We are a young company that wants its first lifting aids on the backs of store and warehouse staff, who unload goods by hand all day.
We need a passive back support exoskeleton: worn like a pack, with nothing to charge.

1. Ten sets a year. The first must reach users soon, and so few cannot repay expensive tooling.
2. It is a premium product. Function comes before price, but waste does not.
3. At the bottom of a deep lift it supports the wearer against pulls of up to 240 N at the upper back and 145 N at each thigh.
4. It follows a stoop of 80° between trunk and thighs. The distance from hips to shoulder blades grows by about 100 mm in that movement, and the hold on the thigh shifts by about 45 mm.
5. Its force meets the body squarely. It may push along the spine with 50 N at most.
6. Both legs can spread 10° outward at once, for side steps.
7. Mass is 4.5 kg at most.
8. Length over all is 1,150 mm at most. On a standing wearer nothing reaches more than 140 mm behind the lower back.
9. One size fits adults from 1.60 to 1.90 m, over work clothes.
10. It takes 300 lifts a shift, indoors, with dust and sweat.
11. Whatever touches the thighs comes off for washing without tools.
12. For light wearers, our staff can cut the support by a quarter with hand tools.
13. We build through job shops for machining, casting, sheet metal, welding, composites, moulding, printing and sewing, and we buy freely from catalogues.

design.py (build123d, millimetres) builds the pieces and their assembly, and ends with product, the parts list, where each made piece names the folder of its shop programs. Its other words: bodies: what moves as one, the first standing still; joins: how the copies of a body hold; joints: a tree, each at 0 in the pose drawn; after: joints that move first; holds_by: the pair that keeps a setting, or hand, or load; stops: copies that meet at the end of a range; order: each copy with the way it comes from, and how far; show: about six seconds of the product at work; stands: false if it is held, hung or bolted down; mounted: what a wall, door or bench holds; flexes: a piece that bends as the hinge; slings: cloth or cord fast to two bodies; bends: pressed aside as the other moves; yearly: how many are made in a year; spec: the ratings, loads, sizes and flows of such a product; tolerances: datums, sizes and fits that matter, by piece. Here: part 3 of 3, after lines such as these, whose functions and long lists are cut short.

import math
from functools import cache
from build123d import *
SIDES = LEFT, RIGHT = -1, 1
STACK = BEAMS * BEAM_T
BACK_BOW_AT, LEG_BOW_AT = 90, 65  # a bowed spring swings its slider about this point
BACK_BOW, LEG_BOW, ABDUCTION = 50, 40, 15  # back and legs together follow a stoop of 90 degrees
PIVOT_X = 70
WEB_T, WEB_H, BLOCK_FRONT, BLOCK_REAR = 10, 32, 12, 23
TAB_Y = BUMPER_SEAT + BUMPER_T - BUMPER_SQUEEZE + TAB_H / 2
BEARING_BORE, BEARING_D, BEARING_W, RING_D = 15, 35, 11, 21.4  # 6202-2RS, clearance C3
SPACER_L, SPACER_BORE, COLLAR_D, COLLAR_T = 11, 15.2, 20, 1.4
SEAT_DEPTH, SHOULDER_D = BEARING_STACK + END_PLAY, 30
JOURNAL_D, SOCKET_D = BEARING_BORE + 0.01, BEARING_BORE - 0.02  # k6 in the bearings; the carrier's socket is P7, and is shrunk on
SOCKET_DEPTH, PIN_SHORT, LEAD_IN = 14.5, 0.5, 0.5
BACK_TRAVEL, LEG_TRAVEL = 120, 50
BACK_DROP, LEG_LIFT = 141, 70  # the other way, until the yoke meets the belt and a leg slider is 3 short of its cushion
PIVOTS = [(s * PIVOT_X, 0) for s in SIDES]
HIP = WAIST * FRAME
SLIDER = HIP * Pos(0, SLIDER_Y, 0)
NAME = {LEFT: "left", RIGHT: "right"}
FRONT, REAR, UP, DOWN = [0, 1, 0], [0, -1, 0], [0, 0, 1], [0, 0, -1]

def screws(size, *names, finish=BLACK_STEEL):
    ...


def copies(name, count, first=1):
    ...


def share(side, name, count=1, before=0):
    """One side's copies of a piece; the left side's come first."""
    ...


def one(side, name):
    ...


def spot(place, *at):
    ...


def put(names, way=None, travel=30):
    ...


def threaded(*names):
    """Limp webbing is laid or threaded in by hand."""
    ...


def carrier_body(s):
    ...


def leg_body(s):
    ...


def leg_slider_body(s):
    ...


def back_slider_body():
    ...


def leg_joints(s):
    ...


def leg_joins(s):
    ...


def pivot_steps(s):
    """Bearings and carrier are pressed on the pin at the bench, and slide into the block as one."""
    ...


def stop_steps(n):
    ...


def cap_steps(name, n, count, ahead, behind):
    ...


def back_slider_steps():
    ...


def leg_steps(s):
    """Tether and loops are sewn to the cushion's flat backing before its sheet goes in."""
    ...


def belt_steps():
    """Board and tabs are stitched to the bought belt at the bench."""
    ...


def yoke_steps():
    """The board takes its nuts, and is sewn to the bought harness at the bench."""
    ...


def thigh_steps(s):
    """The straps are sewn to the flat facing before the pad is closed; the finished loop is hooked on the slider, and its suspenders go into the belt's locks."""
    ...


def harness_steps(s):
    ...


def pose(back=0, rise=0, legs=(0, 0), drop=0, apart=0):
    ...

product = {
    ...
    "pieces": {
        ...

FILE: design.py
        **screws("ISO4032 M4", "Yoke nut"),
    },
    "bodies": {
        "hip": ["Hip block-1"],
        "back": ["Back spring-1", "Top cap-1", "Top cap lid-1", "Top cap packing-1", *copies("Top cap screw", 7), *copies("Top cap nut", 7)],
        "back slider": back_slider_body(),
        **{f"{NAME[s]} {name}": body(s) for s in SIDES for name, body in (("carrier", carrier_body), ("leg", leg_body), ("slider", leg_slider_body))},
    },
    # Block and clamp bar don't touch: their screws draw them together on the stacks
    "joins": [
        ["Back clamp bar-1", "Back spring-1", "clamp"], ["Hip block-1", "Back clamp bar-1", "clamp"],
        # Both boards are cemented to the cloth, and stitched through the holes along their edges.
        ["Belt board-1", "Hip belt-1", "glue"], ["Yoke board-1", "Harness-1", "glue"],
        *[join for s in SIDES for join in leg_joins(s)],
    ],
    # No axis is driven, and there are no cables, boards or sensors: the wearer moves all eight joints.
    # "load" is the wearer, whose straps place sliders and pivots. The tethers end the sliders' outward travel.
    "joints": [
        {"name": "back spring", "type": "hinge", "on": "hip", "moves": "back", "at": spot(HIP, 0, BACK_BOW_AT, STACK / 2), "axis": [-1, 0, 0], "range": [0, BACK_BOW], "after": {"back slider": 100}, "flexes": "Back spring-1"},
        {"name": "back slider", "type": "slide", "on": "back", "moves": "back slider", "at": spot(SLIDER, 0, 0, STACK / 2), "axis": UP, "range": [-BACK_DROP, BACK_TRAVEL], "holds_by": "load"},
        *[joint for s in SIDES for joint in leg_joints(s)],
    ],
    "stops": [{"joint": "back slider", "at": -BACK_DROP, "between": ["Harness-1", "Hip belt-1"]}],
    "bends": [[bumper, one(s, "Leg carrier")] for s in SIDES for bumper in share(s, "Bumper", 2)],
    "slings": [
        ["Back tether-1", "hip", "back slider"],
        *[[one(s, "Seat hanger"), "hip", f"{NAME[s]} leg"] for s in SIDES],
        *[[one(s, "Leg tether"), f"{NAME[s]} leg", f"{NAME[s]} slider"] for s in SIDES],
        *[[strap, "hip", f"{NAME[s]} slider"] for s in SIDES for strap in share(s, "Suspender", 2)],
    ],
    "order": [
        put("Hip block-1"), put("Back spring-1", REAR), put("Back clamp bar-1", REAR), put(copies("Back clamp screw", 10), REAR), put(copies("Bar end screw", 4), REAR),
        *pivot_steps(LEFT), *pivot_steps(RIGHT), *[step for n in range(1, 5) for step in stop_steps(n)], put(copies("Tab screw", 16), REAR),
        *[put(copies(name, count), REAR) for name, count in (("Leg spring", 2), ("Leg clamp plate", 2), ("Leg clamp screw", 12), ("Leg cover", 2), ("Leg cover screw", 8))],
        *back_slider_steps(), *cap_steps("Top cap", 1, 7, FRONT, REAR),
        *leg_steps(LEFT), *leg_steps(RIGHT),
        *threaded("Back tether-1"), put(["Tether eyelet-1", "Tether eyelet-4"], FRONT), put("Tether screw-1", FRONT),
        *belt_steps(), *yoke_steps(), put("Slider cover-1", REAR), put(copies("Slider cover screw", 4), REAR),
        *harness_steps(LEFT), *harness_steps(RIGHT),
        *thigh_steps(LEFT), *thigh_steps(RIGHT), put("Hip cover-1", REAR, 50), put(copies("Hip cover screw", 4), REAR),
    ],
    "show": [
        {"move": pose(legs=(14, 0)), "seconds": 0.7},
        {"move": pose(legs=(0, 14)), "seconds": 0.7},
        {"move": pose(apart=13), "seconds": 0.7},
        {"move": pose(), "seconds": 0.6},
        {"move": pose(38, 115, (32, 32), 45), "seconds": 1.8},
        {"move": pose(), "seconds": 1.8},
    ],
    "stands": False,
    "mounted": ["Hip belt-1"],  # it is worn: the hips hold the belt
    "tolerances": {
        "Hip block": {
            "general": "ISO 2768-mK",
            "datums": [[PIVOT_X, TAB_Y, BLOCK_REAR], *[[x, y, BLOCK_REAR / 2] for x, y in PIVOTS]],
            "features": [
                *[{"at": [x, y, BLOCK_REAR / 2], "d": BEARING_D, "size": "H7", "ra": 0.8} for x, y in PIVOTS],
                *[{"at": [x, (SHOULDER_D + BEARING_D) / 4, BLOCK_REAR - SEAT_DEPTH], "place": 0.05} for x, _ in PIVOTS],
            ],
        },
        "Pivot pin": {"general": "ISO 2768-mK", "features": [{"at": [JOURNAL_D / 2, 0, -BEARING_W], "size": [-0.009, 0.002], "ra": 0.8}]},
        "Bearing spacer": {"general": "ISO 2768-mK", "datums": [[COLLAR_D / 2 - 1, 0, 0]], "features": [{"at": [COLLAR_D / 2 - 1, 0, SPACER_L], "place": 0.05}]},
        "Leg carrier": {"general": "ISO 2768-mK", "features": [{"at": [0, 0, BLOCK_REAR + SOCKET_DEPTH / 2], "d": SOCKET_D, "size": "JS7", "ra": 0.8}]},
    },
    # The most that the wearer pulls the three sliders forward with; a usual deep lift, of 72 N m, takes a quarter less
    "spec": {"grams": 4500, "loads": [{"on": "Back plate-1", "newtons": 240, "way": FRONT}, *[{"on": one(s, "Leg slider plate"), "newtons": 145, "way": FRONT} for s in SIDES]]},
}
